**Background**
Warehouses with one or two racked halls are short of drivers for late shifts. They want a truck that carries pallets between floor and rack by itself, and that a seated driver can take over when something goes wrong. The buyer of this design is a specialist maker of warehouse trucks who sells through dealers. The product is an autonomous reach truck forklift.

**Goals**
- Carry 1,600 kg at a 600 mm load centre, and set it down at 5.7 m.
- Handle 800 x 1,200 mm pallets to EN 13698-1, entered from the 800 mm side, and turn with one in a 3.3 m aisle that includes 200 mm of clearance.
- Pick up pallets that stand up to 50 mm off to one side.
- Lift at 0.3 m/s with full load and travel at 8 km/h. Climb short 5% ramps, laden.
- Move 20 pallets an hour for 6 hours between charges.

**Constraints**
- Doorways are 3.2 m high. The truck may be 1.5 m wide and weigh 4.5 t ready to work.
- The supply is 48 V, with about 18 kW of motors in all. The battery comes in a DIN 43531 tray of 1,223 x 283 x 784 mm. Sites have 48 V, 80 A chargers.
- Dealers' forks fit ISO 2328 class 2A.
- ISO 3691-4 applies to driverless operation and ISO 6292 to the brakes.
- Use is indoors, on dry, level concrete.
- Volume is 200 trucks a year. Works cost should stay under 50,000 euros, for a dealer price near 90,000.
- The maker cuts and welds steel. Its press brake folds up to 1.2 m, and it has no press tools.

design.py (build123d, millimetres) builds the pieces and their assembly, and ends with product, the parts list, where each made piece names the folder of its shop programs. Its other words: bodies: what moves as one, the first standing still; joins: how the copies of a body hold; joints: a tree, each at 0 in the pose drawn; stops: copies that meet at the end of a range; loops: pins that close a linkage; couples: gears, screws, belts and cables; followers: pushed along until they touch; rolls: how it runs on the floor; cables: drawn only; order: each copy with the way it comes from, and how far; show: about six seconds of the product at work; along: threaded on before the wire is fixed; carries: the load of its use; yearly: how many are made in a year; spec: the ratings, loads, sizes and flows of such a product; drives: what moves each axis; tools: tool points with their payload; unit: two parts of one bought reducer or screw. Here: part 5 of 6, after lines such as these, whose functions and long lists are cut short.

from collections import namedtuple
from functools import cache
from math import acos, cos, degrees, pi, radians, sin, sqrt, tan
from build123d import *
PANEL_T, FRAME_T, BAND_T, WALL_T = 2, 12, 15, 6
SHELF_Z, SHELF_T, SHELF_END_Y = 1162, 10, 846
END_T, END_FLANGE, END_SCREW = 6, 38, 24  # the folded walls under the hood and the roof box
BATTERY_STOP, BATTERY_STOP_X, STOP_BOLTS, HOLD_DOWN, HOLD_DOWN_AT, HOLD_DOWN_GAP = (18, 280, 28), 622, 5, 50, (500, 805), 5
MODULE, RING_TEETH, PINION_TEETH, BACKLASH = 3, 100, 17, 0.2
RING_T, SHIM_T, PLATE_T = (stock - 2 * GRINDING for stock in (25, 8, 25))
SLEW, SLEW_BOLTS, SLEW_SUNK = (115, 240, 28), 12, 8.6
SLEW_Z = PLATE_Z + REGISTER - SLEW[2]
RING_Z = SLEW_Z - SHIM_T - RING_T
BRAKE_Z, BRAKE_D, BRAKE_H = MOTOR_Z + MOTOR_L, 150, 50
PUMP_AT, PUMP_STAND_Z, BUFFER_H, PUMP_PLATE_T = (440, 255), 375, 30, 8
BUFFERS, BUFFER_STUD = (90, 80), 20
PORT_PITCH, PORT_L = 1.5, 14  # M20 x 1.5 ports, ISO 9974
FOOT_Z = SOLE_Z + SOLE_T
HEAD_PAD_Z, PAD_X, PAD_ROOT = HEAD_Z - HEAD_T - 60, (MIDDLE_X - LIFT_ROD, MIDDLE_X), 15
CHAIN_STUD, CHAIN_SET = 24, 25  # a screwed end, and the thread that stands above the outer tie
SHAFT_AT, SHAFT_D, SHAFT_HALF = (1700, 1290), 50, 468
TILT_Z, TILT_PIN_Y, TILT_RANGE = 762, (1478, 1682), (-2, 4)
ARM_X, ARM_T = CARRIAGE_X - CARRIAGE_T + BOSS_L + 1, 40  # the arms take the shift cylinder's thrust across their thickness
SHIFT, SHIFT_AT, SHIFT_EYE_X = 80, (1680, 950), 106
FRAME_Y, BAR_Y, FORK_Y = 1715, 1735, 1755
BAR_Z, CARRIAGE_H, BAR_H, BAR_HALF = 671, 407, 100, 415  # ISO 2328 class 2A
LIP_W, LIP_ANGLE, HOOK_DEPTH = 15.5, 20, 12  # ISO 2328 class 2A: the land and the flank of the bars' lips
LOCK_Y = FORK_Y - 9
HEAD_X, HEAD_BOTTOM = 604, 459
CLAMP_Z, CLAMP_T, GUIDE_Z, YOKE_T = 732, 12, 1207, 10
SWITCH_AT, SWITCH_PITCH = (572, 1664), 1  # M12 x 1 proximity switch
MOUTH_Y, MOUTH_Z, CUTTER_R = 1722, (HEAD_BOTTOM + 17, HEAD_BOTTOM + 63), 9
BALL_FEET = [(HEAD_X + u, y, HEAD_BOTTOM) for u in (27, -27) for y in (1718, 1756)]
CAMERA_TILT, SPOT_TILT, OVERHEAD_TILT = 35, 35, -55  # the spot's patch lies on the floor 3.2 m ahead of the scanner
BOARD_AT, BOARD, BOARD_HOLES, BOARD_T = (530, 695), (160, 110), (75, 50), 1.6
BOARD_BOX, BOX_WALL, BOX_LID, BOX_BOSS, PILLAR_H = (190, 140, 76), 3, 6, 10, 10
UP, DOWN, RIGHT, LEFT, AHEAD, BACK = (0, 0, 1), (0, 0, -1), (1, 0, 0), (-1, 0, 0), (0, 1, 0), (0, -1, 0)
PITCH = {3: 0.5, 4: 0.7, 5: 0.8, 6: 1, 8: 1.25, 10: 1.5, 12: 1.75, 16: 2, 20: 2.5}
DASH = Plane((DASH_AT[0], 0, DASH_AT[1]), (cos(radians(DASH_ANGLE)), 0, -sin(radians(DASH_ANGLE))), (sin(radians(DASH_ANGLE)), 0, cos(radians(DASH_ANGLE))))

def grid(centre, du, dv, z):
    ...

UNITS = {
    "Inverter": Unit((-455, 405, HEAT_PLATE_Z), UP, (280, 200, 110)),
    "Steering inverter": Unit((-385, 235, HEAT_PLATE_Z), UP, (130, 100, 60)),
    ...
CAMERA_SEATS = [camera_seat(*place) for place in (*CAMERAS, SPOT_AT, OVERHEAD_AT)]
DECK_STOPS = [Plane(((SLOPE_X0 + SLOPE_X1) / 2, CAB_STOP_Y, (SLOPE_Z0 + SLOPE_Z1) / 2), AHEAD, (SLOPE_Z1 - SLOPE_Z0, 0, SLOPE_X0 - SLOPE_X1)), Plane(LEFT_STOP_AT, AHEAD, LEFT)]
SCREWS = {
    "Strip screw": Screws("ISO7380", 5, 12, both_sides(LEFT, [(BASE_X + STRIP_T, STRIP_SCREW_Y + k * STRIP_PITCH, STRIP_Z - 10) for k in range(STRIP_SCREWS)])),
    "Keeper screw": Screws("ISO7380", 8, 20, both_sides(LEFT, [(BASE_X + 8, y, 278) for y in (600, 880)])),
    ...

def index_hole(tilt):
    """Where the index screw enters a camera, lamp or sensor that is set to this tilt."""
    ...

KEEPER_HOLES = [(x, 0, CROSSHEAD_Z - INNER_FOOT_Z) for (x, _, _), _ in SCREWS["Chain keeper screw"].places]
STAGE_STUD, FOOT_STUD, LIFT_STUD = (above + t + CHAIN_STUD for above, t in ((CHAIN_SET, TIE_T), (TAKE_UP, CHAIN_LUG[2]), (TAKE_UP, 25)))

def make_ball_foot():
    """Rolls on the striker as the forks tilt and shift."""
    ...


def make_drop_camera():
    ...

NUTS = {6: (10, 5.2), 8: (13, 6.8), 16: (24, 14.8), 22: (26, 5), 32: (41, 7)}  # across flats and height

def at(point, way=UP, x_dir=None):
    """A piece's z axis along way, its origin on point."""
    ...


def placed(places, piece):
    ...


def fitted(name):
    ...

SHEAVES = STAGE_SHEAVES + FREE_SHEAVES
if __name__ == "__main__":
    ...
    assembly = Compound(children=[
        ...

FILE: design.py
        *placed([at(point, DOWN) for point in BALL_FEET], make_ball_foot()),  # Ball foot
        Location() * make_drop_camera(),  # Drop camera-1
        *fitted("Strip screw"),  # Strip screw
        *fitted("Keeper screw"),  # Keeper screw
        *fitted("Hood screw"),  # Hood screw
        *fitted("Scanner hood screw"),  # Scanner hood screw
        *fitted("Wheel cap bolt"),  # Wheel cap bolt
        *fitted("Drive plate bolt"),  # Drive plate bolt
        *fitted("Outer ring bolt"),  # Outer ring bolt
        *fitted("Inner ring bolt"),  # Inner ring bolt
        *fitted("Motor bolt"),  # Motor bolt
        *fitted("Brake bolt"),  # Brake bolt
        *fitted("Steering motor bolt"),  # Steering motor bolt
        *fitted("Pinion screw"),  # Pinion screw
        *fitted("Wheel bolt"),  # Wheel bolt
        *fitted("Gear guard screw"),  # Gear guard screw
        *fitted("Pump motor bolt"),  # Pump motor bolt
        *fitted("Pump bolt"),  # Pump bolt
        *fitted("Valve bolt"),  # Valve bolt
        *fitted("Heat plate screw"),  # Heat plate screw
        *fitted("Floor screw"),  # Floor screw
        *fitted("Pedal screw"),  # Pedal screw
        *fitted("Seat wall screw"),  # Seat wall screw
        *fitted("Seat plate screw"),  # Seat plate screw
        *fitted("Seat post bolt"),  # Seat post bolt
        *fitted("Seat bolt"),  # Seat bolt
        *fitted("Console screw"),  # Console screw
        *fitted("Console foot screw"),  # Console foot screw
        *fitted("Knee screw"),  # Knee screw
        *fitted("Deck screw"),  # Deck screw
        *fitted("Dash screw"),  # Dash screw
        *fitted("Lever screw"),  # Lever screw
        *fitted("Handwheel screw"),  # Handwheel screw
        *fitted("Knob screw"),  # Knob screw
        *fitted("Screen screw"),  # Screen screw
        *fitted("Button box screw"),  # Button box screw
        *fitted("Roof box screw"),  # Roof box screw
        *fitted("Lidar cap screw"),  # Lidar cap screw
        *fitted("Lidar screw"),  # Lidar screw
        *fitted("Camera screw"),  # Camera screw
        *fitted("Index screw"),  # Index screw
        *fitted("Sounder screw"),  # Sounder screw
        *fitted("Board screw"),  # Board screw
        *fitted("Lift foot bolt"),  # Lift foot bolt
        *fitted("Lift head bolt"),  # Lift head bolt
        *fitted("Free lift bolt"),  # Free lift bolt
        *fitted("Pin screw"),  # Pin screw
        *fitted("Sheave pin screw"),  # Sheave pin screw
        *fitted("Pulley bracket screw"),  # Pulley bracket screw
        *fitted("Pulley bolt"),  # Pulley bolt
        *fitted("Stub screw"),  # Stub screw
        *fitted("Bundle clamp screw"),  # Bundle clamp screw
        *fitted("Line clamp screw"),  # Line clamp screw
        *fitted("Anchor plate bolt"),  # Anchor plate bolt
        *fitted("Shaft screw"),  # Shaft screw
        *fitted("Wear strip screw"),  # Wear strip screw
        *fitted("Shift foot bolt"),  # Shift foot bolt
        *fitted("Shift eye bolt"),  # Shift eye bolt
        *fitted("Fork lock screw"),  # Fork lock screw
        *fitted("Backrest bolt"),  # Backrest bolt
        *fitted("Guide screw"),  # Guide screw
        *fitted("Head screw"),  # Head screw
        *fitted("Yoke screw"),  # Yoke screw
        *fitted("Clamp screw"),  # Clamp screw
        *fitted("Drop camera screw"),  # Drop camera screw
        *fitted("Stage encoder screw"),  # Stage encoder screw
        *fitted("Lift encoder screw"),  # Lift encoder screw
        *fitted("Reach encoder screw"),  # Reach encoder screw
        *fitted("Inverter screw"),  # Inverter screw
        *fitted("Steering inverter screw"),  # Steering inverter screw
        *fitted("Converter screw"),  # Converter screw
        *fitted("Contactor screw"),  # Contactor screw
        *fitted("Main fuse screw"),  # Main fuse screw
        *fitted("Control fuse screw"),  # Control fuse screw
        *fitted("Battery plug screw"),  # Battery plug screw
        *fitted("Computer screw"),  # Computer screw
        *fitted("Network switch screw"),  # Network switch screw
        *fitted("Safety controller screw"),  # Safety controller screw
        *fitted("Radio screw"),  # Radio screw
        *fitted("Scanner screw"),  # Scanner screw
        *fitted("Diverter valve screw"),  # Diverter valve screw
        *fitted("Carriage node screw"),  # Carriage node screw
        *fitted("Wheel brake bolt"),  # Wheel brake bolt
        *fitted("Tank screw"),  # Tank screw
        *fitted("Filter screw"),  # Filter screw
        *fitted("Loop screw"),  # Loop screw
        *fitted("Middle tie bolt"),  # Middle tie bolt
        *fitted("Head pin screw"),  # Head pin screw
        *fitted("Steering fuse screw"),  # Steering fuse screw
        *fitted("Fuse block screw"),  # Fuse block screw
        *fitted("Lidar foot screw"),  # Lidar foot screw
        *fitted("Battery stop bolt"),  # Battery stop bolt
        *fitted("Hatch screw"),  # Hatch screw
        *fitted("Deck stop screw"),  # Deck stop screw
        *fitted("Board box screw"),  # Board box screw
        *fitted("Board lid screw"),  # Board lid screw
        *fitted("Chain keeper screw"),  # Chain keeper screw
        *fitted("Dog screw"),  # Dog screw
        *fitted("Mast stop screw"),  # Mast stop screw
    ])


# Pieces

GREY, DARK, BLACK, TEAL, GREEN = "#555557 paint", "#3a3a3c paint", "#232325 paint", "#1fc4c4 paint", "#1d3a1a paint"
S355, S235, DC01, C45 = "structural steel S355", "mild steel S235", "steel DC01", "steel C45"
MADE = [
    (S355, GREY, "Base plate, Base band, Leg web, Reach track, Leg side, Leg top, Leg sole, Fender, Stability pad, Wheel axle, Drive bearer, Short lug, Right frame, Left frame, Rear beam, "
                 "Front beam, Roof plate, Roof rib, Battery tray, Tray rail, Battery keeper, Reach sole, Reach cheek, Mast seat, Striker, Tall lug, Outer rail, Stiffener, Mast doubler, Outer tie, "
                 "Right middle rail, Left middle rail, Middle tie, Mast head, Head pad, Head skirt, Sheave hanger, Inner rail, Inner foot, Steady plate, Tie bar, Inner gusset, Inner tie, Roller stub, "
                 "Screen frame, Rear tab, Track bar, Stop block, Loop post, Feed hanger, Tie lug, Chain lug, Battery stop"),
    (S355, DARK, "Drive plate, Carriage side, Carriage shelf, Carriage tie, Anchor plate, Tilt lug, Rod lug, Shaft boss, Tilt arm, Slide bar, Shifter plate, Shifter wing, Top bar, Bottom bar, Shifter hanger, Shifter hook, "
                 "Middle hanger, Middle boss, Stop dog, Chain keeper"),
    (S355, BLACK, "Bulkhead"),
    (S235, GREY, "Rubbing strip, Rear wall, Battery wall, Shelf, Battery door, Hood, Scanner block, Scanner shelf, Scanner hood, Scanner lid, Cabinet, Cabinet strap, Stop plate, Lamp tab, Roof tab, Strip lip, "
                 "Camera cheek, Front tab, Lidar column, Lidar flange, Lidar foot, Lidar box, Lidar deck, Encoder guard, Pulley bracket, Box wall, Box cover, Hold down"),
    (S235, DARK, "Floor ledge, Seat ledge, Seat post, Pump stand, Oil tank, Tank lid, Suction nipple, Gear guard, Hood end, Seat plate, Seat rib, Seat apron, Seat rail, Pump plate, Backrest hoop, Backrest bar, Backrest slat, Backrest foot, "
                 "Housing web, Sensor housing, Housing cap, Tank floor, Tank ear, Deck tab"),
    (S235, BLACK, "Floor, Floor hatch, Knee cover, Knee end, Knee foot"),
    (S235, GREEN, "Seat wall"),
    (S235, "zinc steel", "Ring shim, Pinion washer, Post knuckle, Bearing spacer, Pulley stub, Pulley sleeve, Sheave spacer"),
    (S235, "blackened steel", "Wheel cap, Rod clamp"),
    (DC01, TEAL, "Right panel, Left panel"),
    (C45, "blackened steel", "Ring gear, Steering pinion, Sheave"),
    ("alloy steel 42CrMo4", "zinc steel", "Cylinder pin, Sheave pin, Sheave axle"),
    ("alloy steel 42CrMo4", "blackened steel", "Tilt shaft, Head pin"),
    ("hardened shaft steel", "blackened steel", "Sensor rod"),
    ("cast steel", GREY, "Right brace, Left brace"),
    ("phosphor bronze", "bronze", "Wear strip"),
    ("aluminium 5052-H32", "aluminium", "Heat plate"),
    ("HDPE", "#2a2a2c plastic", "Console, Deck"),
    ("acetal (POM)", "#38383a plastic", "Handwheel, Wheel knob, Hose pulley, Reeving pulley, Feed pulley, Rod guide, Rod yoke"),
    ("ABS", "#58585a plastic", "Lidar cap"),
    ("aluminium 6061-T6", "#3a3a3c anodised aluminium", "Sensor head"),
    ("FR4", "green", "Valve board"),
]


def thread(d, start, way, depth, male=False, pitch=None):
    return {"male": male, "d": d, "pitch": pitch or PITCH[d], "from": list(start), "to": list(Vector(start) + Vector(way) * depth)}


def takes(name, grip):
    """The tapped holes of a bought unit for a set of screws that reach it through grip."""
    _, d, length, places = SCREWS[name]
    return [thread(d, Vector(point) + Vector(way) * grip, way, length - grip + 2 * PITCH[d]) for point, way in places]


def bought(name, finish, grams, material="mild steel S235", threads=()):
    return {"bought": name, "finish": finish, "grams": grams, "material": material, **({"threads": list(threads)} if threads else {})}


def leaf_chain(end, grams, stud):
    return bought(f"leaf chain LH1066, {end}", "#707074 steel", grams, "alloy steel 42CrMo4", [thread(16, (0, 0, 0), DOWN, stud, True)])


def bracket_threads(tilt):
    return [thread(5, (side * 25, 0, 0), (-side, 0, 0), 10) for side in (1, -1)] + [thread(4, index_hole(tilt), LEFT, 10)]


STEEL, CHROME, CASE, ALLOY, PLASTIC = "steel", "chrome", "#2b2b2d plastic", "aluminium A380", "PC-ABS"
NECK = [thread(22, (0, 0, 0), DOWN, 18, True, 1.5)]
PORT = [thread(20, (0, 0, 0), DOWN, PORT_L, True, PORT_PITCH)]
LOAD_WHEEL, DRIVE_WHEEL = "polyurethane load wheel 300 x 100 on an iron centre with a splined hub, for two 6210 bearings", "polyurethane drive wheel 343 x 114 on an iron centre, 5 holes on 100"
SHEAVE_BEARING = "sealed full-complement cylindrical roller bearing NNF 5006, 30 x 55 x 34, 70 kN static"
BOARD_CASE = "die-cast box 190 x 140 x 82 with feet and a gasketed lid, IP66"
BALL_BEARING, SLEW_RING = "sealed ball bearing 6210-2RS C3, 50 x 90 x 20", "sealed crossed roller slewing bearing 115 x 240 x 28, rings counterbored from opposite sides, 12 holes each"
GEARBOX = "helical and bevel wheel gearbox 17.96:1, 900 N m, oil filled"
TRACTION = "induction traction motor 48 V 6.5 kW, 24 N m, 55 N m peak, with two-channel speed encoder"
STEERING = "steering motor 48 V 0.6 kW with planetary gearbox 25.83:1 and absolute encoder"
BRAKE, STEER_SENSOR = "spring-applied brake 50 N m, 24 V 50 W", "steering sensor 24 V with friction ring, two channels"
# Laden, 54 kN: the motor's brake gives 898 N m at the gearbox and 5.2 kN at the tyre, the two wheel brakes 5.3 kN; 19% against the 17.4% of ISO 6292 at 2.6 m/s
WHEEL_BRAKE = "spring-applied multi-disc load wheel brake 400 N m, 24 V 30 W"
REACH_CYLINDER, TILT_CYLINDER = "hydraulic cylinder 50/30 x 515, double-acting, eye ends, 180 bar", "hydraulic cylinder 60/30 x 66, double-acting, eye ends, with holding valve and stroke sensor, 180 bar"
SHIFT_CYLINDER, LIFT_CYLINDER = "hydraulic cylinder 40/22 x 160, double-acting, with ball eye and stroke sensor, 180 bar", "hydraulic lift cylinder, 50 ram x 2120, with hose-burst valve, 180 bar"
FREE_CYLINDER = "hydraulic free-lift cylinder, 70 ram x 1050, with hose-burst valve, 180 bar"
TOUCH_SCREEN, LIDAR, BUTTON_BOX = "7 inch touch panel 24 V 10 W, VESA 75", "3D navigation lidar 24 V 7 W, 360 degrees", "call button box 24 V with green lamp"
BOUGHT = {
    "Safety edge": bought("rubber safety edge 60 x 8 with a bottom lip, self-adhesive, two-channel contact strip", "#242426 rubber", 900, "rubber EPDM"),
    "Bearing inner ring": bought(BALL_BEARING, STEEL, 200, "bearing steel 100Cr6"),
    "Bearing outer ring": bought(BALL_BEARING, STEEL, 260, "bearing steel 100Cr6"),
    "Wheel centre": bought(LOAD_WHEEL, "#6a6a6c paint", 19000, "cast iron"),
    "Wheel tyre": bought(LOAD_WHEEL, "#e0a852 plastic", 1400, "TPU"),
    "Wheel brake": bought(WHEEL_BRAKE, "#707072 steel", 8500),
    "Wheel brake disc": bought(WHEEL_BRAKE, STEEL, 1200),
    "Battery": bought("sealed lithium iron phosphate traction battery 48 V 465 Ah in a DIN 43531 C steel tray, with protection (BMS, thermistors, relay, 500 A fuse), CAN, "
                      "and a charging outlet with its own relay and 100 A fuse", DARK, 750000),
    "Charging socket": bought("panel charging socket 48 V 80 A with cap, pilot and CAN contacts and a two-channel plug-present switch, M32 neck", CASE, 220, "PBT-GF30 V0", [thread(32, (0, 0, 1 - END_T), DOWN, 21 - END_T, True, 1.5)]),
    "Socket nut": bought("panel nut M32 x 1.5", CASE, 6, "PA6", [thread(32, (0, 0, 0), UP, NUTS[32][1], pitch=1.5)]),
    "Long stud": bought("weld stud M6 x 25, ISO 13918 PT", "copper plated steel", 4.6, threads=[thread(6, (0, 0, 2), UP, 23, True)]),
    "Short stud": bought("weld stud M6 x 16, ISO 13918 PT", "copper plated steel", 3, threads=[thread(6, (0, 0, 2), UP, 14, True)]),
    "Stud washer": bought("large washer ISO 7093 M6", "zinc steel", 2.8),
    "Stud nut": {"bought": "ISO4032 M6"},
    "Antenna nut": {"bought": "ISO4032 M6"},
    "Small grommet": bought("rubber grommet for a 16 hole in 3 mm sheet", "black rubber", 1.2, "rubber EPDM"),
    "Large grommet": bought("rubber grommet for a 32 hole in 3 mm sheet", "black rubber", 2.7, "rubber EPDM"),
    "Box grommet": bought("rubber grommet for a 16 hole in 6 mm plate", "black rubber", 1.6, "rubber EPDM"),
    "Hood grommet": bought("rubber grommet for a 36 hole in 6 mm plate", "black rubber", 4, "rubber EPDM"),
    "Shelf grommet": bought("rubber grommet for a 36 hole in 10 mm plate", "black rubber", 5.5, "rubber EPDM"),
    "Roof grommet": bought("rubber grommet for a 36 hole in 6 mm plate", "black rubber", 4, "rubber EPDM"),
    "Tube plug": bought("ribbed plug for 75 x 40 x 3 tube", CASE, 13, "LDPE"),
    "Pedal": bought("floor pedal with Hall sensor, 24 V", "#1c1c1e rubber", 700, "PA6-GF30"),
    "Seat": bought("forklift seat with presence switch, vinyl over foam on a steel pan", "#3a3a3c plastic", 11000, threads=takes("Seat bolt", 3)),
    "Steering sensor": bought(STEER_SENSOR, CASE, 180, ALLOY),
    "Steering shaft": bought(STEER_SENSOR, STEEL, 30, threads=[thread(5, (0, 0, 24.5), DOWN, 10)]),
    "Display": bought("driver's display panel 24 V 3 W, CAN", "#08080a plastic", 120, PLASTIC),
    "Lever module": bought("fingertip control module, four Hall levers, 24 V, CAN", CASE, 450, PLASTIC),
    "Screen": bought(TOUCH_SCREEN, GREY, 900, ALLOY, takes("Screen screw", 5)),
    "Screen glass": bought(TOUCH_SCREEN, "#1c3350 plastic", 55, "glass"),
    "Button box": bought(BUTTON_BOX, DARK, 350, ALLOY, takes("Button box screw", FRAME_T)),
    "Box lamp": bought(BUTTON_BOX, "#7dfc14 plastic", 5, "PC"),
    "Stop button": bought("emergency stop switch, 22 mm neck, 42 mm mushroom, latching, two break contacts", "#606062 plastic", 60, "PA6", NECK),
    "Deck stop": bought("emergency stop switch on a two-hole flange, 42 mm mushroom, latching, two break contacts", "#c0281e plastic", 75, "PA6"),
    "Mast stop": bought("emergency stop switch in a sealed box with two ears, 42 mm mushroom, latching, two break contacts", "#c0281e plastic", 180, "PA6"),
    "Start button": bought("lit push button 22 mm, 24 V, green", "#7dfc14 plastic", 40, "PA6", NECK),
    "Key switch": bought("key selector switch 22 mm: off, manual, automatic", CASE, 70, "PA6", NECK),
    "Signal lamp": bought("signal lamp 22 mm with 54 mm dome, LED, 24 V 2 W", "#7dfc14 plastic", 60, "PC", NECK),
    "Panel nut": bought("panel nut M22 x 1.5", CASE, 3, "PA6", [thread(22, (0, 0, 0), UP, 5, pitch=1.5)]),
    "Antenna": bought("Wi-Fi stub antenna, M6 stud", "#18181a plastic", 20, PLASTIC, [thread(6, (0, 0, 0), DOWN, 12, True)]),
    "Camera": bought("3D obstacle camera 24 V 5 W", DARK, 220, ALLOY, bracket_threads(CAMERA_TILT)),
    "Spot lamp": bought("LED warning spot 24 V 10 W", DARK, 550, ALLOY, bracket_threads(SPOT_TILT)),
    "Overhead sensor": bought("ultrasonic obstacle sensor 24 V 2 W, 6 m", DARK, 220, ALLOY, bracket_threads(OVERHEAD_TILT)),
    "Sounder": bought("voice sounder 24 V 10 W", "#444446 plastic", 450, PLASTIC, [thread(5, (u, 0, 0), BACK, 10) for u in (-18, 18)]),
    "Lidar": bought(LIDAR, "#a8a8aa paint", 245, ALLOY, takes("Lidar screw", 3)),
    "Lidar dome": bought(LIDAR, "#2f7fb0 plastic", 20, "PC"),
    "Inverter": bought("traction and pump inverter 48 V, 2 x 450 A, with key input, precharge and battery current limit, CAN", CASE, 7000, ALLOY),
    "Steering inverter": bought("steering inverter 48 V 45 A, with key input, precharge and two-channel enable, CAN", CASE, 900, ALLOY),
    "Converter": bought("DC converter 48 V to 24 V, 20 A, with fused output", "aluminium", 900, ALLOY),
    "Contactor": bought("main contactor 48 V 500 A, 24 V coil, with mirror contact", CASE, 1100, "PBT-GF30 V0"),
    "Main fuse": bought("fuse 425 A in its holder", CASE, 250, "PBT-GF30 V0"),
    "Control fuse": bought("fuse 16 A in its holder", CASE, 120, "PBT-GF30 V0"),
    "Steering fuse": bought("fuse 50 A in its holder", CASE, 120, "PBT-GF30 V0"),
    "Fuse block": bought("covered blade fuse block 24 V, eight ways, fuses of 2 to 15 A", GREY, 200, "PBT-GF30 V0"),
    "Battery plug": bought("battery connector 500 A for 120 mm2, plug and socket, with pull handle and pilot contacts", CASE, 800, "PBT-GF30 V0"),
    "Computer": bought("fanless industrial computer 24 V 45 W", CASE, 2400, ALLOY),
    "Network switch": bought("Ethernet switch 24 V 5 W, 8 ports", CASE, 350, ALLOY),
    "Safety controller": bought("safety controller 24 V 6 W, two channels, CAN with safety protocol, eight PWM outputs with current inputs, a 16 A safety relay and an Ethernet feed-through", GREY, 500, PLASTIC),
    "Radio": bought("Wi-Fi bridge 24 V 5 W", GREY, 250, ALLOY),
    "Scanner": bought("safety laser scanner 24 V 4 W, 270 degrees", "#1a1a1c plastic", 400, ALLOY),
    "Diverter valve": bought("hydraulic 6/2 diverter valve, 24 V 20 W coil, 210 bar", DARK, 2100, "cast iron"),
    "Carriage node": bought("sealed I/O node 24 V 3 W, Ethernet and CAN", CASE, 350, ALLOY),
    "Board pillar": bought("hexagon standoff M3 x 10, male and female", "brass", 2, "brass C360", [thread(3, (0, 0, 0), DOWN, 6, True), thread(3, (0, 0, PILLAR_H), DOWN, 7)]),
    "Board box": bought(BOARD_CASE, GREY, 720, ALLOY, takes("Board lid screw", BOX_LID) + [thread(3, point, DOWN, 7.5) for point in grid(BOARD_AT, *BOARD_HOLES, SHELF_Z + BOX_BOSS)]),
    "Board lid": bought(BOARD_CASE, GREY, 260, ALLOY),
    "Board gland": bought("split multi-cable gland for a 36 hole in a 3 wall, eight leads, IP66", "black rubber", 12, "rubber EPDM"),
    "Wire encoder": bought("draw-wire encoder 24 V, two channels, CAN with safety protocol", CASE, 250, ALLOY, [thread(6, (u, 0, 0), UP, 13) for u in (-20, 20)]),
    "Slew outer ring": bought(SLEW_RING, STEEL, 4000, "bearing steel 100Cr6"),
    "Slew inner ring": bought(SLEW_RING, STEEL, 2800, "bearing steel 100Cr6"),
    "Pinion key": bought("parallel key DIN6885 A 6 x 6 x 25", STEEL, 6.5, C45),
    "Steering motor": bought(STEERING, BLACK, 9000, ALLOY),
    "Index switch": bought("inductive safety proximity switch M12 x 1 with lock nut, 24 V", STEEL, 40, "brass C360", [thread(12, (0, 0, 0), DOWN, PLATE_T, True, SWITCH_PITCH)]),
    "Steering output": bought(STEERING, STEEL, 500, C45, [thread(8, (0, 0, 0.5), UP, 19.5)]),
    "Gearbox": bought(GEARBOX, BLACK, 24000, "cast iron", takes("Inner ring bolt", SLEW_Z + SLEW[2] - SLEW_SUNK - RING_Z)),
    "Gearbox input": bought(GEARBOX, STEEL, 900, "case-hardening steel 16MnCr5"),
    "Gearbox idler": bought(GEARBOX, STEEL, 3000, "case-hardening steel 16MnCr5"),
    "Gearbox output": bought(GEARBOX, STEEL, 7100, "case-hardening steel 16MnCr5", takes("Wheel bolt", 15)),
    "Drive rim": bought(DRIVE_WHEEL, DARK, 12000, "cast iron"),
    "Drive tyre": bought(DRIVE_WHEEL, "#b0763a plastic", 4600, "TPU"),
    "Traction motor": bought(TRACTION, BLACK, 28000, threads=takes("Brake bolt", BRAKE_H)),
    "Traction rotor": bought(TRACTION, STEEL, 12000),
    "Brake": bought(BRAKE, "#707072 steel", 4500),
    "Brake disc": bought(BRAKE, STEEL, 600),
    "Rubber buffer": bought("rubber buffer mount 30 x 30 M8, two studs 20 mm", "black rubber", 55, "rubber NR", [thread(8, (0, 0, z), way, BUFFER_STUD, True) for z, way in ((0, DOWN), (BUFFER_H, UP))]),
    "Buffer nut": {"bought": "ISO4032 M8"},
    "Pump motor": bought("induction pump motor 48 V 11 kW at 15% duty", BLACK, 48000, threads=takes("Pump motor bolt", PUMP_PLATE_T) + takes("Pump bolt", 18)),
    "Gear pump": bought("hydraulic gear pump 16 ml a turn, 200 bar", "aluminium", 3500, ALLOY),
    "Valve block": bought("proportional valve block, four sections (lift, lower, reach, carriage), 24 V coils, relief at 145 bar, with load-holding valves and a lift pressure sensor", DARK, 13000, "cast iron"),
    "Oil filter": bought("tank-top return filter 60 l/min with drop tube and flange seal", "aluminium", 900, ALLOY),
    "Drain plug": bought("magnetic drain plug M20 x 1.5 with its seal", "zinc steel", 50, threads=PORT),
    "Filler cap": bought("filler breather cap with dipstick, M20 x 1.5 with its seal", "#c0281e plastic", 60, "PA6", PORT),
    "Reach barrel": bought(REACH_CYLINDER, BLACK, 5600),
    "Reach rod": bought(REACH_CYLINDER, CHROME, 4200, C45),
    "Tilt barrel": bought(TILT_CYLINDER, BLACK, 2200),
    "Tilt rod": bought(TILT_CYLINDER, CHROME, 1400, C45),
    "Shift barrel": bought(SHIFT_CYLINDER, BLACK, 1400, threads=[thread(8, (u, 0, 0), UP, 12) for u in (-14, 14)]),
    "Shift rod": bought(SHIFT_CYLINDER, CHROME, 1100, C45, [thread(16, (0, FRAME_Y - SHIFT_AT[0], ARM_X + SHIFT_EYE_X), BACK, 30)]),
    "Lift barrel": bought(LIFT_CYLINDER, GREY, 42000, threads=[thread(12, (0, 0, 0), UP, 20)]),
    "Lift rod": bought(LIFT_CYLINDER, "#66666a steel", 37000, C45, [thread(12, (0, 0, HEAD_PAD_Z - FOOT_Z), DOWN, 28)]),
    "Free barrel": bought(FREE_CYLINDER, DARK, 20000, threads=[thread(12, (0, 0, 0), UP, 20)]),
    "Free rod": bought(FREE_CYLINDER, "#66666a steel", 37000, C45, [thread(8, point, DOWN, 14) for point in KEEPER_HOLES]),
    "Pin circlip": bought("external retaining ring for a 25 shaft, 1.2 thick", "blackened spring steel", 1.9, "spring steel"),
    "Axle circlip": bought("external retaining ring for a 30 shaft, 1.5 thick", "blackened spring steel", 3.3, "spring steel"),
    "Roller circlip": bought("external retaining ring for a 35 shaft, 1.5 thick", "blackened spring steel", 4, "spring steel"),
    "Roller shim": bought("shim ring 35 x 45 x 1, steel, DIN 988", STEEL, 4.9),
    "Reach roller": bought("sealed mast roller 35 x 129.2 x 26, cylindrical rollers, 90 kN static", STEEL, 2350, "bearing steel 100Cr6"),
    "Mast roller": bought("sealed mast roller 35 x 119.2 x 26, cylindrical rollers, 90 kN static", STEEL, 1950, "bearing steel 100Cr6"),
    "Head roller": bought("sealed mast roller 35 x 89.2 x 26, cylindrical rollers, 70 kN static", STEEL, 1000, "bearing steel 100Cr6"),
    "Side pad": bought("thrust screw M12 x 25 with a 22 bronze pad and a locking patch", "bronze", 33, "phosphor bronze", [thread(12, (0, 0, 6), UP, 24, True)]),
    "Loop end": bought("energy chain 26 x 68 inside, R 90, 0.85 m, for side mounting: end link with foot", CASE, 380, "PA6-GF30"),
    "Feed clamp": bought("two-bolt hose clamp for a 16 hose, rubber lined", CASE, 32, "PP"),
    "Grease nipple": bought("grease nipple DIN 71412 A, M6", "zinc steel", 3, threads=[thread(6, (0, 0, 0), DOWN, 5.5, True)]),
    "Ball foot": bought("ball transfer unit, 8 ball, M6 stud", STEEL, 7, "stainless steel 420", [thread(6, (0, 0, 0), DOWN, 9, True)]),
    "Sheave inner ring": bought(SHEAVE_BEARING, STEEL, 220, "bearing steel 100Cr6"),
    "Sheave outer ring": bought(SHEAVE_BEARING, STEEL, 150, "bearing steel 100Cr6"),
    "Shaft bush": bought("solid bronze bush 50 x 55 x 40 with graphite plugs, ISO 4379", "bronze", 140, "phosphor bronze"),
    "Stage chain": leaf_chain("stage length, lower end with a long M16 anchor", 440, FOOT_STUD),
    "Stage chain adjuster": leaf_chain("stage length, upper end with an M16 anchor", 530, STAGE_STUD),
    "Lift chain": leaf_chain("free-lift length, end with a short M16 anchor", 260, CHAIN_STUD),
    "Lift chain adjuster": leaf_chain("free-lift length, end with a long M16 anchor", 420, LIFT_STUD),
    "Chain nut": {"bought": "ISO4032 M16"},
    "Spring pin": bought("slotted spring pin ISO 8752 12 x 40, heavy duty", "blackened spring steel", 22, "spring steel"),
    "Bundle clamp": bought("two-bolt hose clamp for a 22 bundle, rubber lined", CASE, 30, "PP"),
    "Line clamp": bought("two-bolt hose clamp for three lines, 10, 10 and 8, rubber lined", CASE, 22, "PP"),
    "Fork": bought("forged fork 100 x 40 x 1150, ISO 2328 class 2A, with tip photocell", GREY, 48000, "alloy steel 42CrMo4", [thread(16, (0, LOCK_Y, BAR_Z + CARRIAGE_H - HOOK_DEPTH), UP, 39)]),
    "Proximity switch": bought("magnetic proximity switch M12 x 1 with lock nut, 24 V, 45 mm range on its magnet", CASE, 30, "brass C360", [thread(12, (0, 0, 0), DOWN, CLAMP_T, True, SWITCH_PITCH)]),
    "Switch magnet": bought("neodymium disc magnet 12 x 5", STEEL, 4.3),
    "Drop camera": bought("3D pallet camera 24 V 4 W", "#1a1a1c plastic", 130, ALLOY, takes("Drop camera screw", MOUTH_Z[0] - HEAD_BOTTOM)),
}
PIECES = {name: {"folder": name.lower().replace(" ", "_"), "material": material, "finish": finish} for material, finish, names in MADE for name in names.split(", ")}
PIECES |= BOUGHT
PIECES |= {name: {"bought": f"{s.standard} {'' if s.standard == 'TAPPING' else 'M'}{s.d}x{s.length}", "finish": "blackened steel"} for name, s in SCREWS.items()}


# Order of assembly. Each step also lists its joins; welds are MIG: fillets, dressed flush under the panels, and butt welds where an edge is bevelled; studs are welded by capacitor discharge.

JOINS, COPIES = [], []
FAR = 3600
SIDES = ((1, RIGHT), (2, LEFT))
INWARD = ((1, LEFT), (2, RIGHT))
OUT = (0, -1000, 0)  # through the open back of the cab
FOOTWELL = [(0, 0, 150), (32, 0, 0), (0, 0, 290), (100, 0, 0), OUT]
CORNER = [(0, -120, 0), (-200, 0, 0), OUT]
BEHIND_MAST = [(0, -300, 0), (0, 0, 2500)]
UNDER_HEAD = [(-46, 0, 0), (0, 0, -110), OUT]


def against(way):
    return tuple(-v for v in way)


def put(copies, way, *onto, by="weld", travel=FAR):
    """One step; way is where it comes from, or a list of moves from its place outward."""
    copies = copies.split(", ")
    COPIES.extend(copy for copy in copies if not copy.startswith("@"))
    JOINS.extend([copies[0], other, by] for other in onto)
    if isinstance(way, list):
        return {"put": copies, "path": [list(move) for move in way]}
    return {"put": copies, "from": list(way), "travel": travel}


def group(name, *steps):
    return {"group": name, "steps": list(steps)}


def screws(*names, path=None):
    """Steps that drive these sets of screws home; path is their way out, where it isn't straight."""
    steps = []
    for name in names:
        places = SCREWS[name].places
        for way in dict.fromkeys(way for _, way in places):
            steps.append(put(", ".join(f"{name}-{k}" for k, (_, w) in enumerate(places, 1) if w == way), path or against(way), travel=SCREWS[name].length + 2))
    return steps


def unit(name, path=None):
    return [put(f"{name}-1", path or UNITS[name].way, travel=60), *screws(f"{name} screw", path=path)]


def panel_device(copy, way, nut):
    return [put(copy, way, travel=60), put(f"Panel nut-{nut}", against(way), travel=45)]


def stud_nut(k, way):
    return [put(f"{name}-{k}", way, travel=14) for name in ("Stud washer", "Stud nut")]


def pinned(k, ring_way=LEFT):
    return [put(f"Cylinder pin-{k}", RIGHT, travel=110), put(f"Pin circlip-{k}", ring_way, f"Cylinder pin-{k}", by="snap", travel=8),
            put(f"Pin screw-{k}", against(SCREWS["Pin screw"].places[k - 1][1]), travel=16)]


def stubs(first, count, *onto, sides=SIDES):
    return [put(f"Roller stub-{first + (k - 1) * count + i}", way, onto[k - 1], travel=60) for k, way in sides for i in range(count)]


def rollers(first, count, name, skip=0, sides=SIDES):
    steps = []
    for k, way in sides:
        for n in range(first + (k - 1) * count, first + k * count):
            steps += [put(copy, way, travel=60) for copy in (f"Roller shim-{2 * n - 1}", f"{name}-{n - skip}", f"Roller shim-{2 * n}")]
            steps.append(put(f"Roller circlip-{n}", way, f"Roller stub-{n}", by="snap", travel=20))
            steps.append(put(f"Side pad-{n}", way, travel=30))
    return steps


def adjusters(name, first, drop=150):
    """Two chain ends, each set to length between two nuts."""
    steps = []
    for k in (1, 2):
        upper = first + 2 * (k - 1)
        steps += [group(f"{name} {k}", put(f"{name}-{k}", UP), put(f"Chain nut-{upper}", DOWN)), put(f"@{name} {k}", UP, travel=80), put(f"Chain nut-{upper + 1}", [(0, 0, -drop), OUT])]
    return steps


def sheave(k):
    """A sheave on its bearing, between two spacers."""
    seat = tuple(Plane(SHEAVES[k - 1]).z_dir)
    return group(f"sheave {k}", put(f"Sheave-{k}", seat), put(f"Sheave outer ring-{k}, Sheave inner ring-{k}", seat, f"Sheave-{k}", by="press", travel=60),
                 put(f"Sheave spacer-{2 * k - 1}", against(seat)), put(f"Sheave spacer-{2 * k}", seat))


def aimed(copy, k):
    """A camera, lamp or sensor between its cheeks."""
    held = (("Camera screw", 2 * k - 1), ("Camera screw", 2 * k), ("Index screw", k))
    return [put(copy, UP), *[put(f"{name}-{n}", against(SCREWS[name].places[n - 1][1]), travel=12) for name, n in held]]

CHASSIS_WELDING = [
    put("Base plate-1", UP),
    put("Base band-1", BACK, "Base plate-1"), put("Bulkhead-1", AHEAD, "Base plate-1"),
    *[step for k, out in SIDES for step in (
        put(f"Leg web-{k}", AHEAD, "Bulkhead-1"), put(f"Wheel axle-{k}", out, f"Leg web-{k}"), put(f"Reach track-{k}", AHEAD, f"Leg web-{k}", "Bulkhead-1"),
        put(f"Leg sole-{k}", DOWN, f"Leg web-{k}", "Bulkhead-1"), put(f"Leg side-{k}", out, "Base band-1", "Base plate-1", "Bulkhead-1", f"Leg sole-{k}"),
        put(f"Leg top-{k}", UP, f"Leg web-{k}", f"Leg side-{k}", "Bulkhead-1"), put(f"Fender-{k}", UP, f"Leg web-{k}"), put(f"Stability pad-{k}", DOWN, "Base plate-1"),
        put(f"Tray rail-{k}", UP, f"Leg top-{k}", f"Leg side-{k}"), put(f"Drive bearer-{k}", UP, "Base plate-1", "Bulkhead-1"), put(f"Short lug-{k}", UP, "Base plate-1"))],
    put("Pump stand-1", UP, "Base plate-1"), put("Pump stand-2", UP, "Base plate-1"),
    put("Seat post-1", UP, "Base plate-1"), put("Seat ledge-1", BACK, "Bulkhead-1"), put("Floor ledge-2", UP, "Bulkhead-1", "Drive bearer-1"),
    put("Battery tray-1", UP, "Bulkhead-1", "Tray rail-1", "Tray rail-2"), put("Battery wall-1", UP, "Battery tray-1"),
    group("shelf", put("Shelf-1", UP, "Bulkhead-1", "Battery wall-1"), *[put(f"Hold down-{k}", DOWN, "Shelf-1") for k in (1, 2)]), put("@shelf", UP),
    put("Hood end-1", UP, "Shelf-1"), put("Hood end-2", UP, "Shelf-1"), put("Deck tab-1", UP, "Shelf-1"), put("Deck tab-2", UP, "Shelf-1"),
    put("Right frame-1", RIGHT, "Base band-1", "Leg side-1", "Bulkhead-1"), put("Left frame-1", LEFT, "Base band-1", "Leg side-2", "Bulkhead-1"),
    put("Floor ledge-1", UP, "Left frame-1", "Bulkhead-1"), put("Rear wall-1", BACK, "Base band-1", "Right frame-1", "Left frame-1"),
    put("Scanner block-1", BACK, "Base band-1"), put("Scanner shelf-1", BACK, "Scanner block-1"),
    put("Rear beam-1", BACK, "Right frame-1", "Left frame-1"), put("Roof plate-1", UP, "Rear beam-1", "Right frame-1", "Left frame-1"), put("Front beam-1", AHEAD, "Roof plate-1"),
    *[put(f"Roof rib-{k}", DOWN, "Roof plate-1", travel=100) for k in (1, 2, 3)],
    put("Rear tab-1", DOWN, "Roof plate-1", travel=100), put("Front tab-1", DOWN, "Roof plate-1", travel=100),
    group("cabinet", put("Cabinet-1", UP, "Roof plate-1"), *[put(f"Cabinet strap-{k}", RIGHT, "Cabinet-1") for k in (1, 2, 3)], put("Stop plate-1", DOWN, "Cabinet-1", "Cabinet strap-1")),
    put("@cabinet", [(0, 0, -100), (-80, 0, 0), OUT]),
    put("Screen frame-1", RIGHT, "Right frame-1"), put("Box wall-1", UP, "Roof plate-1"), put("Box wall-2", UP, "Roof plate-1"),
    put("Lamp tab-1", UP, "Roof plate-1"), put("Lamp tab-2", UP, "Roof plate-1"), put("Roof tab-1", DOWN, "Roof plate-1", travel=100),
    *[put(f"Camera cheek-{k}", UP, "Roof plate-1") for k in range(1, 2 * len(CAMERA_SEATS) + 1)],
    put("Lidar column-1", UP, "Roof plate-1"), put("Lidar flange-1", UP, "Lidar column-1"),
]
LOAD_WHEELS = [put(f"Wheel brake-{k}, Wheel brake disc-{k}", out) for k, out in SIDES] + screws("Wheel brake bolt") + [step for k, out in SIDES for step in (
    group(f"load wheel {k}", put(f"Wheel centre-{k}, Wheel tyre-{k}", out), put(f"Bearing outer ring-{2 * k - 1}, Bearing inner ring-{2 * k - 1}", against(out), f"Wheel centre-{k}", by="press"),
          put(f"Bearing spacer-{k}", out), put(f"Bearing outer ring-{2 * k}, Bearing inner ring-{2 * k}", out, f"Wheel centre-{k}", by="press")),
    put(f"@load wheel {k}", out), put(f"Wheel cap-{k}", out))] + screws("Wheel cap bolt")
POWER = [
    put("Reach barrel-1, Reach rod-1", AHEAD), *pinned(1, [(-12, 0, 0), (0, 0, 500), OUT]),
    put("Wire encoder-3", AHEAD), *screws("Reach encoder screw", path=[(0, -60, 0), (0, 0, 500), OUT]), put("Loop end-1", AHEAD), put("Loop screw-1, Loop screw-2", AHEAD, travel=18),
    put("Heat plate-1", FOOTWELL), *screws("Heat plate screw", path=FOOTWELL), *unit("Inverter", FOOTWELL), *unit("Steering inverter", FOOTWELL), *unit("Converter", FOOTWELL),
    *[step for name in ("Control fuse", "Steering fuse", "Contactor", "Main fuse") for step in unit(name, [(0, -40, 0), (0, 0, 400), (100, 0, 0), OUT])],  # their studs lie under the bolted floor
    group("tank", put("Tank floor-1", UP), put("Oil tank-1", UP, "Tank floor-1"), put("Tank lid-1", UP, "Oil tank-1"), put("Suction nipple-1", BACK, "Oil tank-1"), put("Tank ear-1", AHEAD, "Oil tank-1", "Tank lid-1"),
          put("Drain plug-1", DOWN), put("Oil filter-1", UP), *screws("Filter screw"), put("Filler cap-1", UP)),  # welded tight, painted outside only, and flushed before it is closed
    put("@tank", [(0, 0, 440), *CORNER]), *screws("Tank screw", path=[(0, -40, 0), (0, 0, 100), *CORNER[1:]]),
    group("right panel", put("Right panel-1", RIGHT), *[put(f"Long stud-{k}", LEFT, "Right panel-1", travel=50) for k in (1, 2, 3)], put("Short stud-1", AHEAD, "Right panel-1", travel=50)),
    put("@right panel", [(27, 0, 0), (0, -30, 0), (400, -700, 0)]), *[step for k in (1, 2, 3) for step in stud_nut(k, [(-30, 0, 0), (0, 0, 300), (-300, 0, 0), OUT])], *stud_nut(7, AHEAD),
    put("Valve block-1", [(0, -150, 0), (0, 0, 100), OUT]), *screws("Valve bolt"), *unit("Battery plug", CORNER),
    put("Rubber buffer-1, Rubber buffer-2, Rubber buffer-3, Rubber buffer-4", [(0, 0, 420), *CORNER[1:]]),
    group("pump unit", put("Pump motor-1", UP), put("Pump plate-1", DOWN), *screws("Pump motor bolt"), put("Gear pump-1", DOWN), *screws("Pump bolt")),
    put("@pump unit", [(0, 0, 520), *CORNER[1:]]), put("Buffer nut-1, Buffer nut-2, Buffer nut-3, Buffer nut-4", [(0, 0, 420), *CORNER[1:]]),
    group("drive unit", put("Drive plate-1", UP), put("Slew outer ring-1, Slew inner ring-1", DOWN), *screws("Outer ring bolt"),
          put("Steering motor-1, Steering output-1", UP), *screws("Steering motor bolt"), put("Pinion key-1", RIGHT), put("Steering pinion-1", DOWN), put("Pinion washer-1", DOWN), *screws("Pinion screw"),
          put("Ring shim-1", DOWN), put("Ring gear-1", DOWN), put("Gearbox-1, Gearbox input-1, Gearbox idler-1, Gearbox output-1", DOWN), *screws("Inner ring bolt"),
          put("Drive rim-1, Drive tyre-1", RIGHT), *screws("Wheel bolt"), put("Traction rotor-1, Traction motor-1", UP), *screws("Motor bolt"),
          put("Brake disc-1, Brake-1", UP), *screws("Brake bolt"), put("Index switch-1", UP), put("Gear guard-1", BACK), *screws("Gear guard screw")),
    put("@drive unit", [(0, 0, 620), OUT]), *screws("Drive plate bolt", path=[(0, 0, 400), OUT]),
    group("board box", put("Board box-1", UP), put("Board gland-1", BACK, "Board box-1", by="snap", travel=15), put("Board pillar-1, Board pillar-2, Board pillar-3, Board pillar-4", UP),
          put("Valve board-1", UP), *screws("Board screw"), put("Board lid-1", UP), *screws("Board lid screw")),
    put("@board box", RIGHT), *screws("Board box screw", path=[(0, 0, 100), (400, 0, 0)]),
    put("Hood grommet-1", BACK, "Hood end-1", by="snap", travel=15), put("Shelf grommet-1", UP, "Shelf-1", by="snap", travel=20), put("Charging socket-1", AHEAD), put("Socket nut-1", BACK, travel=30),
]
CAB = [
    put("Floor-1", [(0, 0, 320), (150, 0, 0), OUT]), *screws("Floor screw", path=[(0, 0, 100), (100, 0, 0), OUT]),
    put("Pedal-1, Pedal-2", UP, travel=60), put("Pedal screw-1, Pedal screw-2, Pedal screw-3, Pedal screw-4", [(0, 0, 80), OUT]),
    group("left panel", put("Left panel-1", LEFT), *[put(f"Long stud-{k}", RIGHT, "Left panel-1", travel=50) for k in (4, 5, 6)], put("Short stud-2", AHEAD, "Left panel-1", travel=50)),
    put("@left panel", [(-27, 0, 0), (0, -30, 0), (-400, -700, 0)]), *[step for k in (4, 5, 6) for step in stud_nut(k, [(150, 0, 0), OUT])], *stud_nut(8, AHEAD),
    group("seat", put("Seat plate-1", UP), put("Seat wall-1", DOWN, "Seat plate-1"), put("Seat rib-1", RIGHT, "Seat wall-1"),
          put("Seat apron-1", BACK, "Seat plate-1"), put("Seat rail-1", UP, "Seat plate-1"), put("Seat rail-2", UP, "Seat plate-1"),
          *[put(f"Tube plug-{k + 2 * i}", way, f"Seat rail-{k}", by="press", travel=30) for i, way in enumerate((LEFT, RIGHT)) for k in (1, 2)], put("Seat-1", UP), *screws("Seat bolt", path=[(0, 0, -200)])),
    put("@seat", [(0, 0, 24), OUT]), put("Post knuckle-1", UP, travel=60), *screws("Seat post bolt"), *screws("Seat wall screw", path=[(0, 0, 80), OUT]),
    *screws("Seat plate screw", path=[(0, 0, 750), against(OUT)]),
    group("console", put("Knee cover-1", UP), put("Knee end-1", BACK, "Knee cover-1"), put("Knee foot-1", AHEAD, "Knee cover-1"), put("Small grommet-1", UP, "Knee cover-1", by="snap", travel=20),
          put("Console-1", UP), *screws("Console foot screw", "Console screw"), put("Steering sensor-1, Steering shaft-1", tuple(DASH.z_dir)), put("Display-1", tuple(DASH.z_dir)), *screws("Dash screw"),
          put("Handwheel-1", tuple(DASH.z_dir)), put("Wheel knob-1", tuple(DASH.z_dir)), *screws("Handwheel screw", "Knob screw")),
    put("@console", [(0, -10, 0), (110, 0, 0), OUT]), *screws("Knee screw"),
    group("deck", put("Deck-1", UP), put("Lever module-1", UP), *[put(f"Deck stop-{k}", tuple(seat.z_dir)) for k, seat in enumerate(DECK_STOPS, 1)], *screws("Lever screw", "Deck stop screw")),
    put("@deck", [(0, 0, 130), (0, 1500, 0)]), *screws("Deck screw"),
    put("Hood-1", RIGHT), *screws("Hood screw"),
    group("hatch", put("Floor hatch-1", UP), put("Pedal-3", UP), put("Pedal screw-5, Pedal screw-6", UP, travel=14)),
    put("@hatch", [(0, 0, 60), (100, 0, 0), OUT]), *screws("Hatch screw", path=[(0, 0, 80), (100, 0, 0), OUT]),
]
SENSORS = [
    put("Scanner-1", UP, travel=70), *screws("Scanner screw"), group("scanner hood", put("Scanner hood-1", UP), put("Scanner lid-1", UP, "Scanner hood-1")), put("@scanner hood", BACK), *screws("Scanner hood screw"),
    put("Safety edge-1", BACK, "Base band-1", by="glue"),
    put("Large grommet-1", LEFT, "Cabinet-1", by="snap", travel=20), put("Box grommet-1", LEFT, "Box wall-1", by="snap", travel=12),
    *[put(f"Roof grommet-{k}", DOWN, "Roof plate-1", by="snap", travel=20) for k in (1, 2)],
    *unit("Safety controller"), *unit("Fuse block", [(40, 0, 0), OUT]), *unit("Radio"), put("Screen-1, Screen glass-1", RIGHT, "Screen glass-1", by="glue"), *screws("Screen screw"), put("Button box-1, Box lamp-1", AHEAD), *screws("Button box screw"),
    *panel_device("Stop button-1", BACK, 5), *panel_device("Stop button-2", RIGHT, 6), *panel_device("Start button-1", RIGHT, 7), *panel_device("Key switch-1", RIGHT, 8),
    put("Sounder-1", DOWN, travel=200), put("Sounder-2", AHEAD), *screws("Sounder screw"),
    *aimed("Overhead sensor-1", 5), *aimed("Spot lamp-1", 4), *[step for k in (1, 2, 3) for step in aimed(f"Camera-{k}", k)],
    *unit("Computer"), *unit("Network switch"), *panel_device("Signal lamp-2", LEFT, 2), *panel_device("Signal lamp-3", RIGHT, 3), *panel_device("Signal lamp-4", AHEAD, 4),
    group("box cover", put("Box cover-1", UP), *panel_device("Signal lamp-1", BACK, 1), put("Antenna-1", UP), put("Antenna nut-1", DOWN)), put("@box cover", UP), *screws("Roof box screw"),
    group("lidar box", put("Lidar foot-1", UP), put("Lidar box-1", UP, "Lidar foot-1"), put("Lidar deck-1", UP, "Lidar box-1")), put("@lidar box", UP), *screws("Lidar foot screw"),
    group("lidar", put("Lidar cap-1", UP), put("Lidar-1, Lidar dome-1", UP), *screws("Lidar screw")), put("@lidar", UP), *screws("Lidar cap screw"),
    put("Battery-1", RIGHT, "Battery tray-1", by="rests"),
    *[step for k, out in SIDES for step in (
        put(f"Battery stop-{k}", out), put(", ".join(f"Battery stop bolt-{STOP_BOLTS * (k - 1) + i + 1}" for i in range(STOP_BOLTS)), [(0, 0, 45), tuple(400 * v for v in out)]))],
    *[step for k, out in SIDES for step in (
        group(f"door {k}", put(f"Battery door-{k}", out), *[put(f"Short stud-{2 * k + i}", against(out), f"Battery door-{k}") for i in (1, 2)]), put(f"@door {k}", out),
        *stud_nut(2 * k + 7, against(out)), *stud_nut(2 * k + 8, against(out)), put(f"Battery keeper-{k}", out),
        group(f"strip {k}", put(f"Rubbing strip-{k}", out), put(f"Strip lip-{k}", out, f"Rubbing strip-{k}")), put(f"@strip {k}", out))],
    *screws("Keeper screw", "Strip screw"),
]
REACH = [
    group("reach carriage", put("Reach sole-1", UP),
          *[step for k, out in SIDES for step in (
              put(f"Tall lug-{k}", UP, "Reach sole-1"), put(f"Outer rail-{k}", UP, "Reach sole-1"), put(f"Stiffener-{k}", out, f"Outer rail-{k}", "Reach sole-1"),
              put(f"Mast seat-{k}", out, f"Stiffener-{k}", "Reach sole-1"), put(f"Mast doubler-{k}", out, f"Stiffener-{k}"),
              group(f"cheek {k}", put(f"Reach cheek-{k}", out, f"Mast seat-{k}", "Reach sole-1"), *[put(f"Roller stub-{2 * k + i}", out, f"Reach cheek-{k}", travel=60) for i in (-1, 0)]),
              put(f"@cheek {k}", out))],
          put("Right brace-1", RIGHT, "Stiffener-1", "Mast seat-1"), put("Left brace-1", LEFT, "Stiffener-2", "Mast seat-2"), put("Striker-1", RIGHT, "Reach cheek-1"),
          put("Loop post-1", UP, "Reach sole-1"), put("Stop block-1", UP, "Reach sole-1"), put("Stop block-2", UP, "Reach sole-1"),
          put("Outer tie-1", BACK, "Outer rail-1", "Outer rail-2", "Mast doubler-1", "Mast doubler-2"), put("Encoder guard-1", DOWN, "Outer tie-1", travel=200),
          *rollers(1, 2, "Reach roller"), put("Wire encoder-1", DOWN, travel=200), put("Bundle clamp-1, Feed clamp-1", DOWN, travel=200), *screws("Stage encoder screw", "Bundle clamp screw"),
          *adjusters("Stage chain adjuster", 1), put("Loop end-2", BACK), put("Loop screw-3, Loop screw-4", BACK, travel=18),
          *[put(f"Mast stop-{k}", out) for k, out in SIDES], *screws("Mast stop screw"),
          put("Lift barrel-1, Lift rod-1", UP), put("Lift barrel-2, Lift rod-2", UP), *screws("Lift foot bolt")),
    put("@reach carriage", AHEAD), *pinned(2),
]
MIDDLE_RAILS = ("Right middle rail-1", "Left middle rail-1")


def track_bars(first, *rails):
    return [put(f"Track bar-{first + 2 * (k - 1) + i}", out, rails[k - 1], travel=60) for k, out in SIDES for i in (0, 1)]


STAGES = [
    group("inner stage", put("Inner rail-1", UP), put("Inner tie-1", BACK, "Inner rail-1"), put("Inner rail-2", LEFT, "Inner tie-1"),
          put("Inner foot-1", BACK, "Inner rail-1", "Inner rail-2"), put("Steady plate-1", BACK, "Inner rail-1", "Inner rail-2"), put("Tie bar-1", BACK, "Inner foot-1", "Steady plate-1"),
          *[put(f"Inner gusset-{k}", BACK, "Inner foot-1", f"Inner rail-{k}") for k in (1, 2)], *[put(f"Stop block-{k + 2}", out, f"Inner rail-{k}") for k, out in SIDES],
          *stubs(7, 1, "Inner rail-1", "Inner rail-2"), *track_bars(5, "Inner rail-1", "Inner rail-2"), *rollers(7, 1, "Mast roller", 4),
          *[put(f"Chain lug-{k}", BACK, f"Inner rail-{k}") for k in (1, 2)], *adjusters("Stage chain", 9, 30), *adjusters("Lift chain adjuster", 5), put("Line clamp-1", AHEAD), put("Wire encoder-2", UP, travel=60), *screws("Line clamp screw", "Lift encoder screw"),
          put("Free barrel-1, Free rod-1", UP), *screws("Free lift bolt"), put("Sheave axle-1", RIGHT),
          *[step for k, out in SIDES for step in (sheave(k + 2), put(f"@sheave {k + 2}", out))], put("Reeving pulley-2", LEFT), put("Chain keeper-1", UP, travel=60), *screws("Chain keeper screw"),
          *[put(f"Axle circlip-{k}", out, "Sheave axle-1", by="snap", travel=20) for k, out in SIDES],
          put("Pulley sleeve-1", BACK), put("Hose pulley-1", BACK), put("Pulley bracket-1", BACK), *screws("Pulley bracket screw", "Pulley bolt")),
    group("stages", put(MIDDLE_RAILS[0], UP), put("Mast head-1", BACK, MIDDLE_RAILS[0]), put(MIDDLE_RAILS[1], AHEAD, "Mast head-1"),
          *[step for k in (1, 2) for step in (put(f"Head pad-{k}", BACK, "Mast head-1", MIDDLE_RAILS[k - 1]), put(f"Sheave hanger-{k}", DOWN, f"Head pad-{k}"), put(f"Tie lug-{k}", BACK, MIDDLE_RAILS[k - 1]))],
          put("Feed hanger-1", DOWN, "Mast head-1"), put("Head skirt-1", BACK, "Mast head-1"), *stubs(5, 1, *MIDDLE_RAILS), *stubs(15, 1, *MIDDLE_RAILS, sides=INWARD), *track_bars(1, *MIDDLE_RAILS),
          *rollers(5, 1, "Mast roller", 4), *rollers(15, 1, "Head roller", 14, INWARD), put("@inner stage", DOWN), put("Middle tie-1", DOWN), *screws("Middle tie bolt"),
          put("Pulley stub-1", RIGHT, travel=100), put("Pulley stub-2", UNDER_HEAD), *screws("Stub screw"),
          put("Reeving pulley-1", [(100, 0, 0), (0, 0, -110), OUT]), put("Axle circlip-3", RIGHT, "Pulley stub-1", by="snap", travel=20),
          put("Feed pulley-1", UNDER_HEAD), put("Axle circlip-4", UNDER_HEAD, "Pulley stub-2", by="snap"),
          *[step for k, out in SIDES for step in (sheave(k), put(f"@sheave {k}", DOWN, travel=200), put(f"Sheave pin-{k}", BACK, travel=88))], *screws("Sheave pin screw")),
    put("@stages", UP), *screws("Lift head bolt"),
    *[step for k, out in SIDES for step in (
        put(f"Head roller-{k + 2}", UP, travel=150), group(f"head pin {k}", put(f"Head pin-{k}", UP), put(f"Side pad-{k + 16}", against(out), travel=30)), put(f"@head pin {k}", out, travel=100))],
    *screws("Head pin screw"),
    group("carriage", put("Carriage side-1", UP), put("Carriage shelf-1", LEFT, "Carriage side-1"), put("Carriage tie-1", LEFT, "Carriage side-1"), put("Carriage side-2", LEFT, "Carriage shelf-1", "Carriage tie-1"),
          *[put(f"Shaft boss-{k}", out, f"Carriage side-{k}") for k, out in SIDES], *stubs(9, 3, "Carriage side-1", "Carriage side-2"), *rollers(9, 3, "Mast roller", 4),
          *[put(f"Shaft bush-{k}", out, f"Shaft boss-{k}", by="press") for k, out in SIDES], *unit("Diverter valve"), *unit("Carriage node")),
    put("@carriage", UP), put("Stop dog-1, Stop dog-2", BEHIND_MAST), *screws("Dog screw", path=BEHIND_MAST),
    group("anchor", put("Anchor plate-1", UP), put("Tilt lug-1", DOWN, "Anchor plate-1"), put("Tilt lug-2", DOWN, "Anchor plate-1"), put("Lift chain-1, Lift chain-2", UP), put("Tilt barrel-1, Tilt rod-1", DOWN), *pinned(3)),
    put("@anchor", [(0, 0, -200), (0, 800, 0)]), *screws("Anchor plate bolt"), *[put(f"Spring pin-{k}", UP, "Carriage shelf-1", "Anchor plate-1", by="press", travel=45) for k in (1, 2)],
    group("tilt frame", put("Slide bar-1", UP), *[put(f"{name}-{k}", UP, "Slide bar-1") for name in ("Rod lug", "Tilt arm") for k in (1, 2)], put("Wear strip-1", AHEAD), *screws("Wear strip screw"),
          put("Grease nipple-1, Grease nipple-2", BACK, travel=10), put("Shift barrel-1, Shift rod-1", AHEAD), *screws("Shift foot bolt")),
    put("@tilt frame", AHEAD), *pinned(4),
    group("shifter", put("Shifter plate-1", UP), put("Top bar-1", AHEAD, "Shifter plate-1"), put("Bottom bar-1", AHEAD, "Shifter plate-1"),
          *[step for k, out in SIDES for step in (put(f"Shifter hanger-{k}", BACK, "Shifter plate-1"), put(f"Shifter wing-{k}", out, f"Shifter hanger-{k}"), put(f"Shifter hook-{k}", BACK, "Shifter plate-1"),
                                                      put(f"Shaft boss-{k + 2}", against(out), f"Shifter hanger-{k}", travel=100))],
          put("Middle hanger-1", BACK, "Shifter plate-1", "Top bar-1"), put("Middle boss-1", RIGHT, "Middle hanger-1", travel=100), put("Shaft bush-5", RIGHT, "Middle boss-1", by="press", travel=60),
          *[put(f"Shaft bush-{k + 2}", against(out), f"Shaft boss-{k + 2}", by="press", travel=60) for k, out in SIDES]),
    put("@shifter", [(0, 0, 30), (0, 800, 0)]), put("Tilt shaft-1", RIGHT), *screws("Shaft screw", "Shift eye bolt"),
    put("Fork-1", RIGHT), put("Fork-2", LEFT), *screws("Fork lock screw", path=[(0, 0, 40), (-100, 0, 0), against(OUT)]),
    group("sensor slide", put("Sensor head-1", UP), put("Ball foot-1, Ball foot-2, Ball foot-3, Ball foot-4", DOWN), put("Drop camera-1", RIGHT), *screws("Drop camera screw"), put("Sensor rod-1, Sensor rod-2", UP), *screws("Head screw"),
          put("Rod clamp-1", UP), *screws("Clamp screw"), put("Proximity switch-1", DOWN, travel=40),
          group("rod guide", put("Rod guide-1", UP), put("Switch magnet-1", DOWN, "Rod guide-1", by="press", travel=10)), put("@rod guide", UP), put("Rod yoke-1", UP), *screws("Yoke screw")),
    group("backrest", put("Backrest hoop-1", UP), put("Backrest bar-1", AHEAD, "Backrest hoop-1"), *[put(f"Backrest slat-{k}", AHEAD, "Backrest hoop-1", "Backrest bar-1") for k in range(1, 5)],
          put("Backrest foot-1", AHEAD, "Backrest hoop-1"), put("Backrest foot-2", AHEAD, "Backrest hoop-1"), put("Housing web-1", RIGHT, "Backrest hoop-1"),
          put("Sensor housing-1", RIGHT, "Housing web-1"), put("Housing cap-1", UP, "Sensor housing-1"), put("Small grommet-2", LEFT, "Sensor housing-1", by="snap", travel=20),
          put("@sensor slide", DOWN), *screws("Guide screw")),
    put("@backrest", AHEAD), *screws("Backrest bolt"),
]
JOINS += [[f"Head pin-{k}", f"Head roller-{k + 2}", "press"] for k in (1, 2)]


def body(names):
    """Copies by name: a piece's name takes all its copies, and Name-5:8 those from the fifth to the eighth."""
    copies = []
    for name in names.split(", "):
        piece, _, numbers = name.partition("-")
        first, _, last = numbers.partition(":")
        copies += [f"{piece}-{k}" for k in range(int(first), int(last or first) + 1)] if numbers else [copy for copy in COPIES if copy.rpartition("-")[0] == piece]
    return copies


BODIES = {
    "chassis": ["Base plate-1"],
    "right wheel": body("Wheel centre-1, Wheel tyre-1, Bearing outer ring-1:2, Wheel brake disc-1"),
    "left wheel": body("Wheel centre-2, Wheel tyre-2, Bearing outer ring-3:4, Wheel brake disc-2"),
    "steered head": body("Gearbox, Ring gear, Ring shim, Slew inner ring, Inner ring bolt"),
    "drive wheel": body("Gearbox output, Drive rim, Drive tyre, Wheel bolt"),
    "idler": body("Gearbox idler"),
    "rotor": body("Traction rotor, Gearbox input, Brake disc"),
    "pinion": body("Steering output, Steering pinion, Pinion key, Pinion washer, Pinion screw"),
    "handwheel": body("Steering shaft, Handwheel, Wheel knob, Handwheel screw, Knob screw"),
    "reach carriage": body("Reach sole, Reach cheek, Mast seat, Right brace, Left brace, Striker, Tall lug, Outer rail, Stiffener, Mast doubler, Outer tie, Encoder guard, Roller stub-1:4, Reach roller, "
                           "Roller circlip-1:4, Wire encoder-1, Stage encoder screw, Cylinder pin-2, Pin circlip-2, Pin screw-2, Lift barrel, Lift foot bolt, "
                           "Roller shim-1:8, Stage chain adjuster, Chain nut-1:4, Bundle clamp, Feed clamp, Bundle clamp screw, Loop post, Loop end-2, Loop screw-3:4, Stop block-1:2, "
                           "Side pad-1:4, Side pad-17:18, Head pin, Head pin screw, Head roller-3:4, Mast stop, Mast stop screw"),
    "reach barrel": body("Reach barrel"),
    "reach rod": body("Reach rod"),
    "middle stage": body("Right middle rail, Left middle rail, Middle tie, Mast head, Head pad, Head skirt, Sheave hanger, Sheave pin, Sheave pin screw, Pulley stub, Stub screw, Axle circlip-3:4, "
                         "Lift rod, Lift head bolt, Roller stub-5:6, Roller shim-9:12, Mast roller-1:2, Roller circlip-5:6, Side pad-5:6, Track bar-1:4, Feed hanger, Middle tie bolt, "
                         "Roller stub-15:16, Roller shim-29:32, Head roller-1:2, Roller circlip-15:16, Side pad-15:16, Tie lug, Sheave inner ring-1:2, Sheave spacer-1:4"),
    "inner stage": body("Inner rail, Inner tie, Inner foot, Steady plate, Tie bar, Inner gusset, Roller stub-7:8, Roller shim-13:16, Mast roller-3:4, Roller circlip-7:8, Side pad-7:8, "
                        "Track bar-5:8, Stop block-3:4, Stage chain, Lift chain adjuster, "
                        "Chain lug, Chain nut-5:12, Line clamp, Line clamp screw, Wire encoder-2, Lift encoder screw, Free barrel, Free lift bolt, Pulley sleeve, Pulley bracket, Pulley bracket screw, Pulley bolt"),
    "hose pulley": body("Hose pulley"),
    "free ram": body("Free rod, Sheave axle, Axle circlip-1:2, Sheave inner ring-3:4, Sheave spacer-5:8, Chain keeper, Chain keeper screw"),
    "head pulley": body("Reeving pulley-1"),
    "feed pulley": body("Feed pulley"),
    "ram pulley": body("Reeving pulley-2"),
    **{f"sheave {k}": body(f"Sheave-{k}, Sheave outer ring-{k}") for k in range(1, 5)},
    "fork carriage": body("Carriage side, Carriage shelf, Carriage tie, Shaft boss-1:2, Shaft bush-1:2, Roller stub-9:14, Roller shim-17:28, Mast roller-5:10, Roller circlip-9:14, Side pad-9:14, Anchor plate, Tilt lug, "
                          "Lift chain, Anchor plate bolt, Spring pin, Cylinder pin-3, Pin circlip-3, Pin screw-3, Diverter valve, Diverter valve screw, Carriage node, Carriage node screw, Stop dog, Dog screw"),
    "tilt barrel": body("Tilt barrel"),
    "tilt rod": body("Tilt rod"),
    "tilt frame": body("Slide bar, Rod lug, Tilt arm, Wear strip, Wear strip screw, Grease nipple, Shift barrel, Shift foot bolt, Tilt shaft, Shaft screw, Cylinder pin-4, Pin circlip-4, Pin screw-4"),
    "forks": body("Shifter plate, Shifter wing, Top bar, Bottom bar, Shifter hanger, Shifter hook, Shaft boss-3:4, Middle hanger, Middle boss, Shaft bush-3:5, Shift rod, Shift eye bolt, Fork, Fork lock screw, Backrest hoop, Backrest bar, "
                  "Backrest slat, Backrest foot, Backrest bolt, Housing web, Sensor housing, Housing cap, Small grommet-2, Rod guide, Guide screw, Switch magnet"),
    "drop sensor": body("Sensor head, Ball foot, Drop camera, Drop camera screw, Sensor rod, Head screw, Rod clamp, Clamp screw, Proximity switch, Rod yoke, Yoke screw"),
}


def joint(name, kind, on, moves, point, axis, limits=None, **more):
    return {"name": name, "type": kind, "on": on, "moves": moves, "at": list(point), "axis": list(axis), **({"range": list(limits)} if limits else {}), **more}


def thrust(bore):
    """Newtons on a piston at the relief pressure of 145 bar."""
    return round(14.5 * pi * bore ** 2 / 4)


DROP = GUIDE_Z - CLAMP_Z
STEER_RATIO = RING_TEETH / PINION_TEETH
FIRST_STAGE = 72.5 / 22
TILT_ARM = (SHAFT_AT[1] - TILT_Z) / 1000
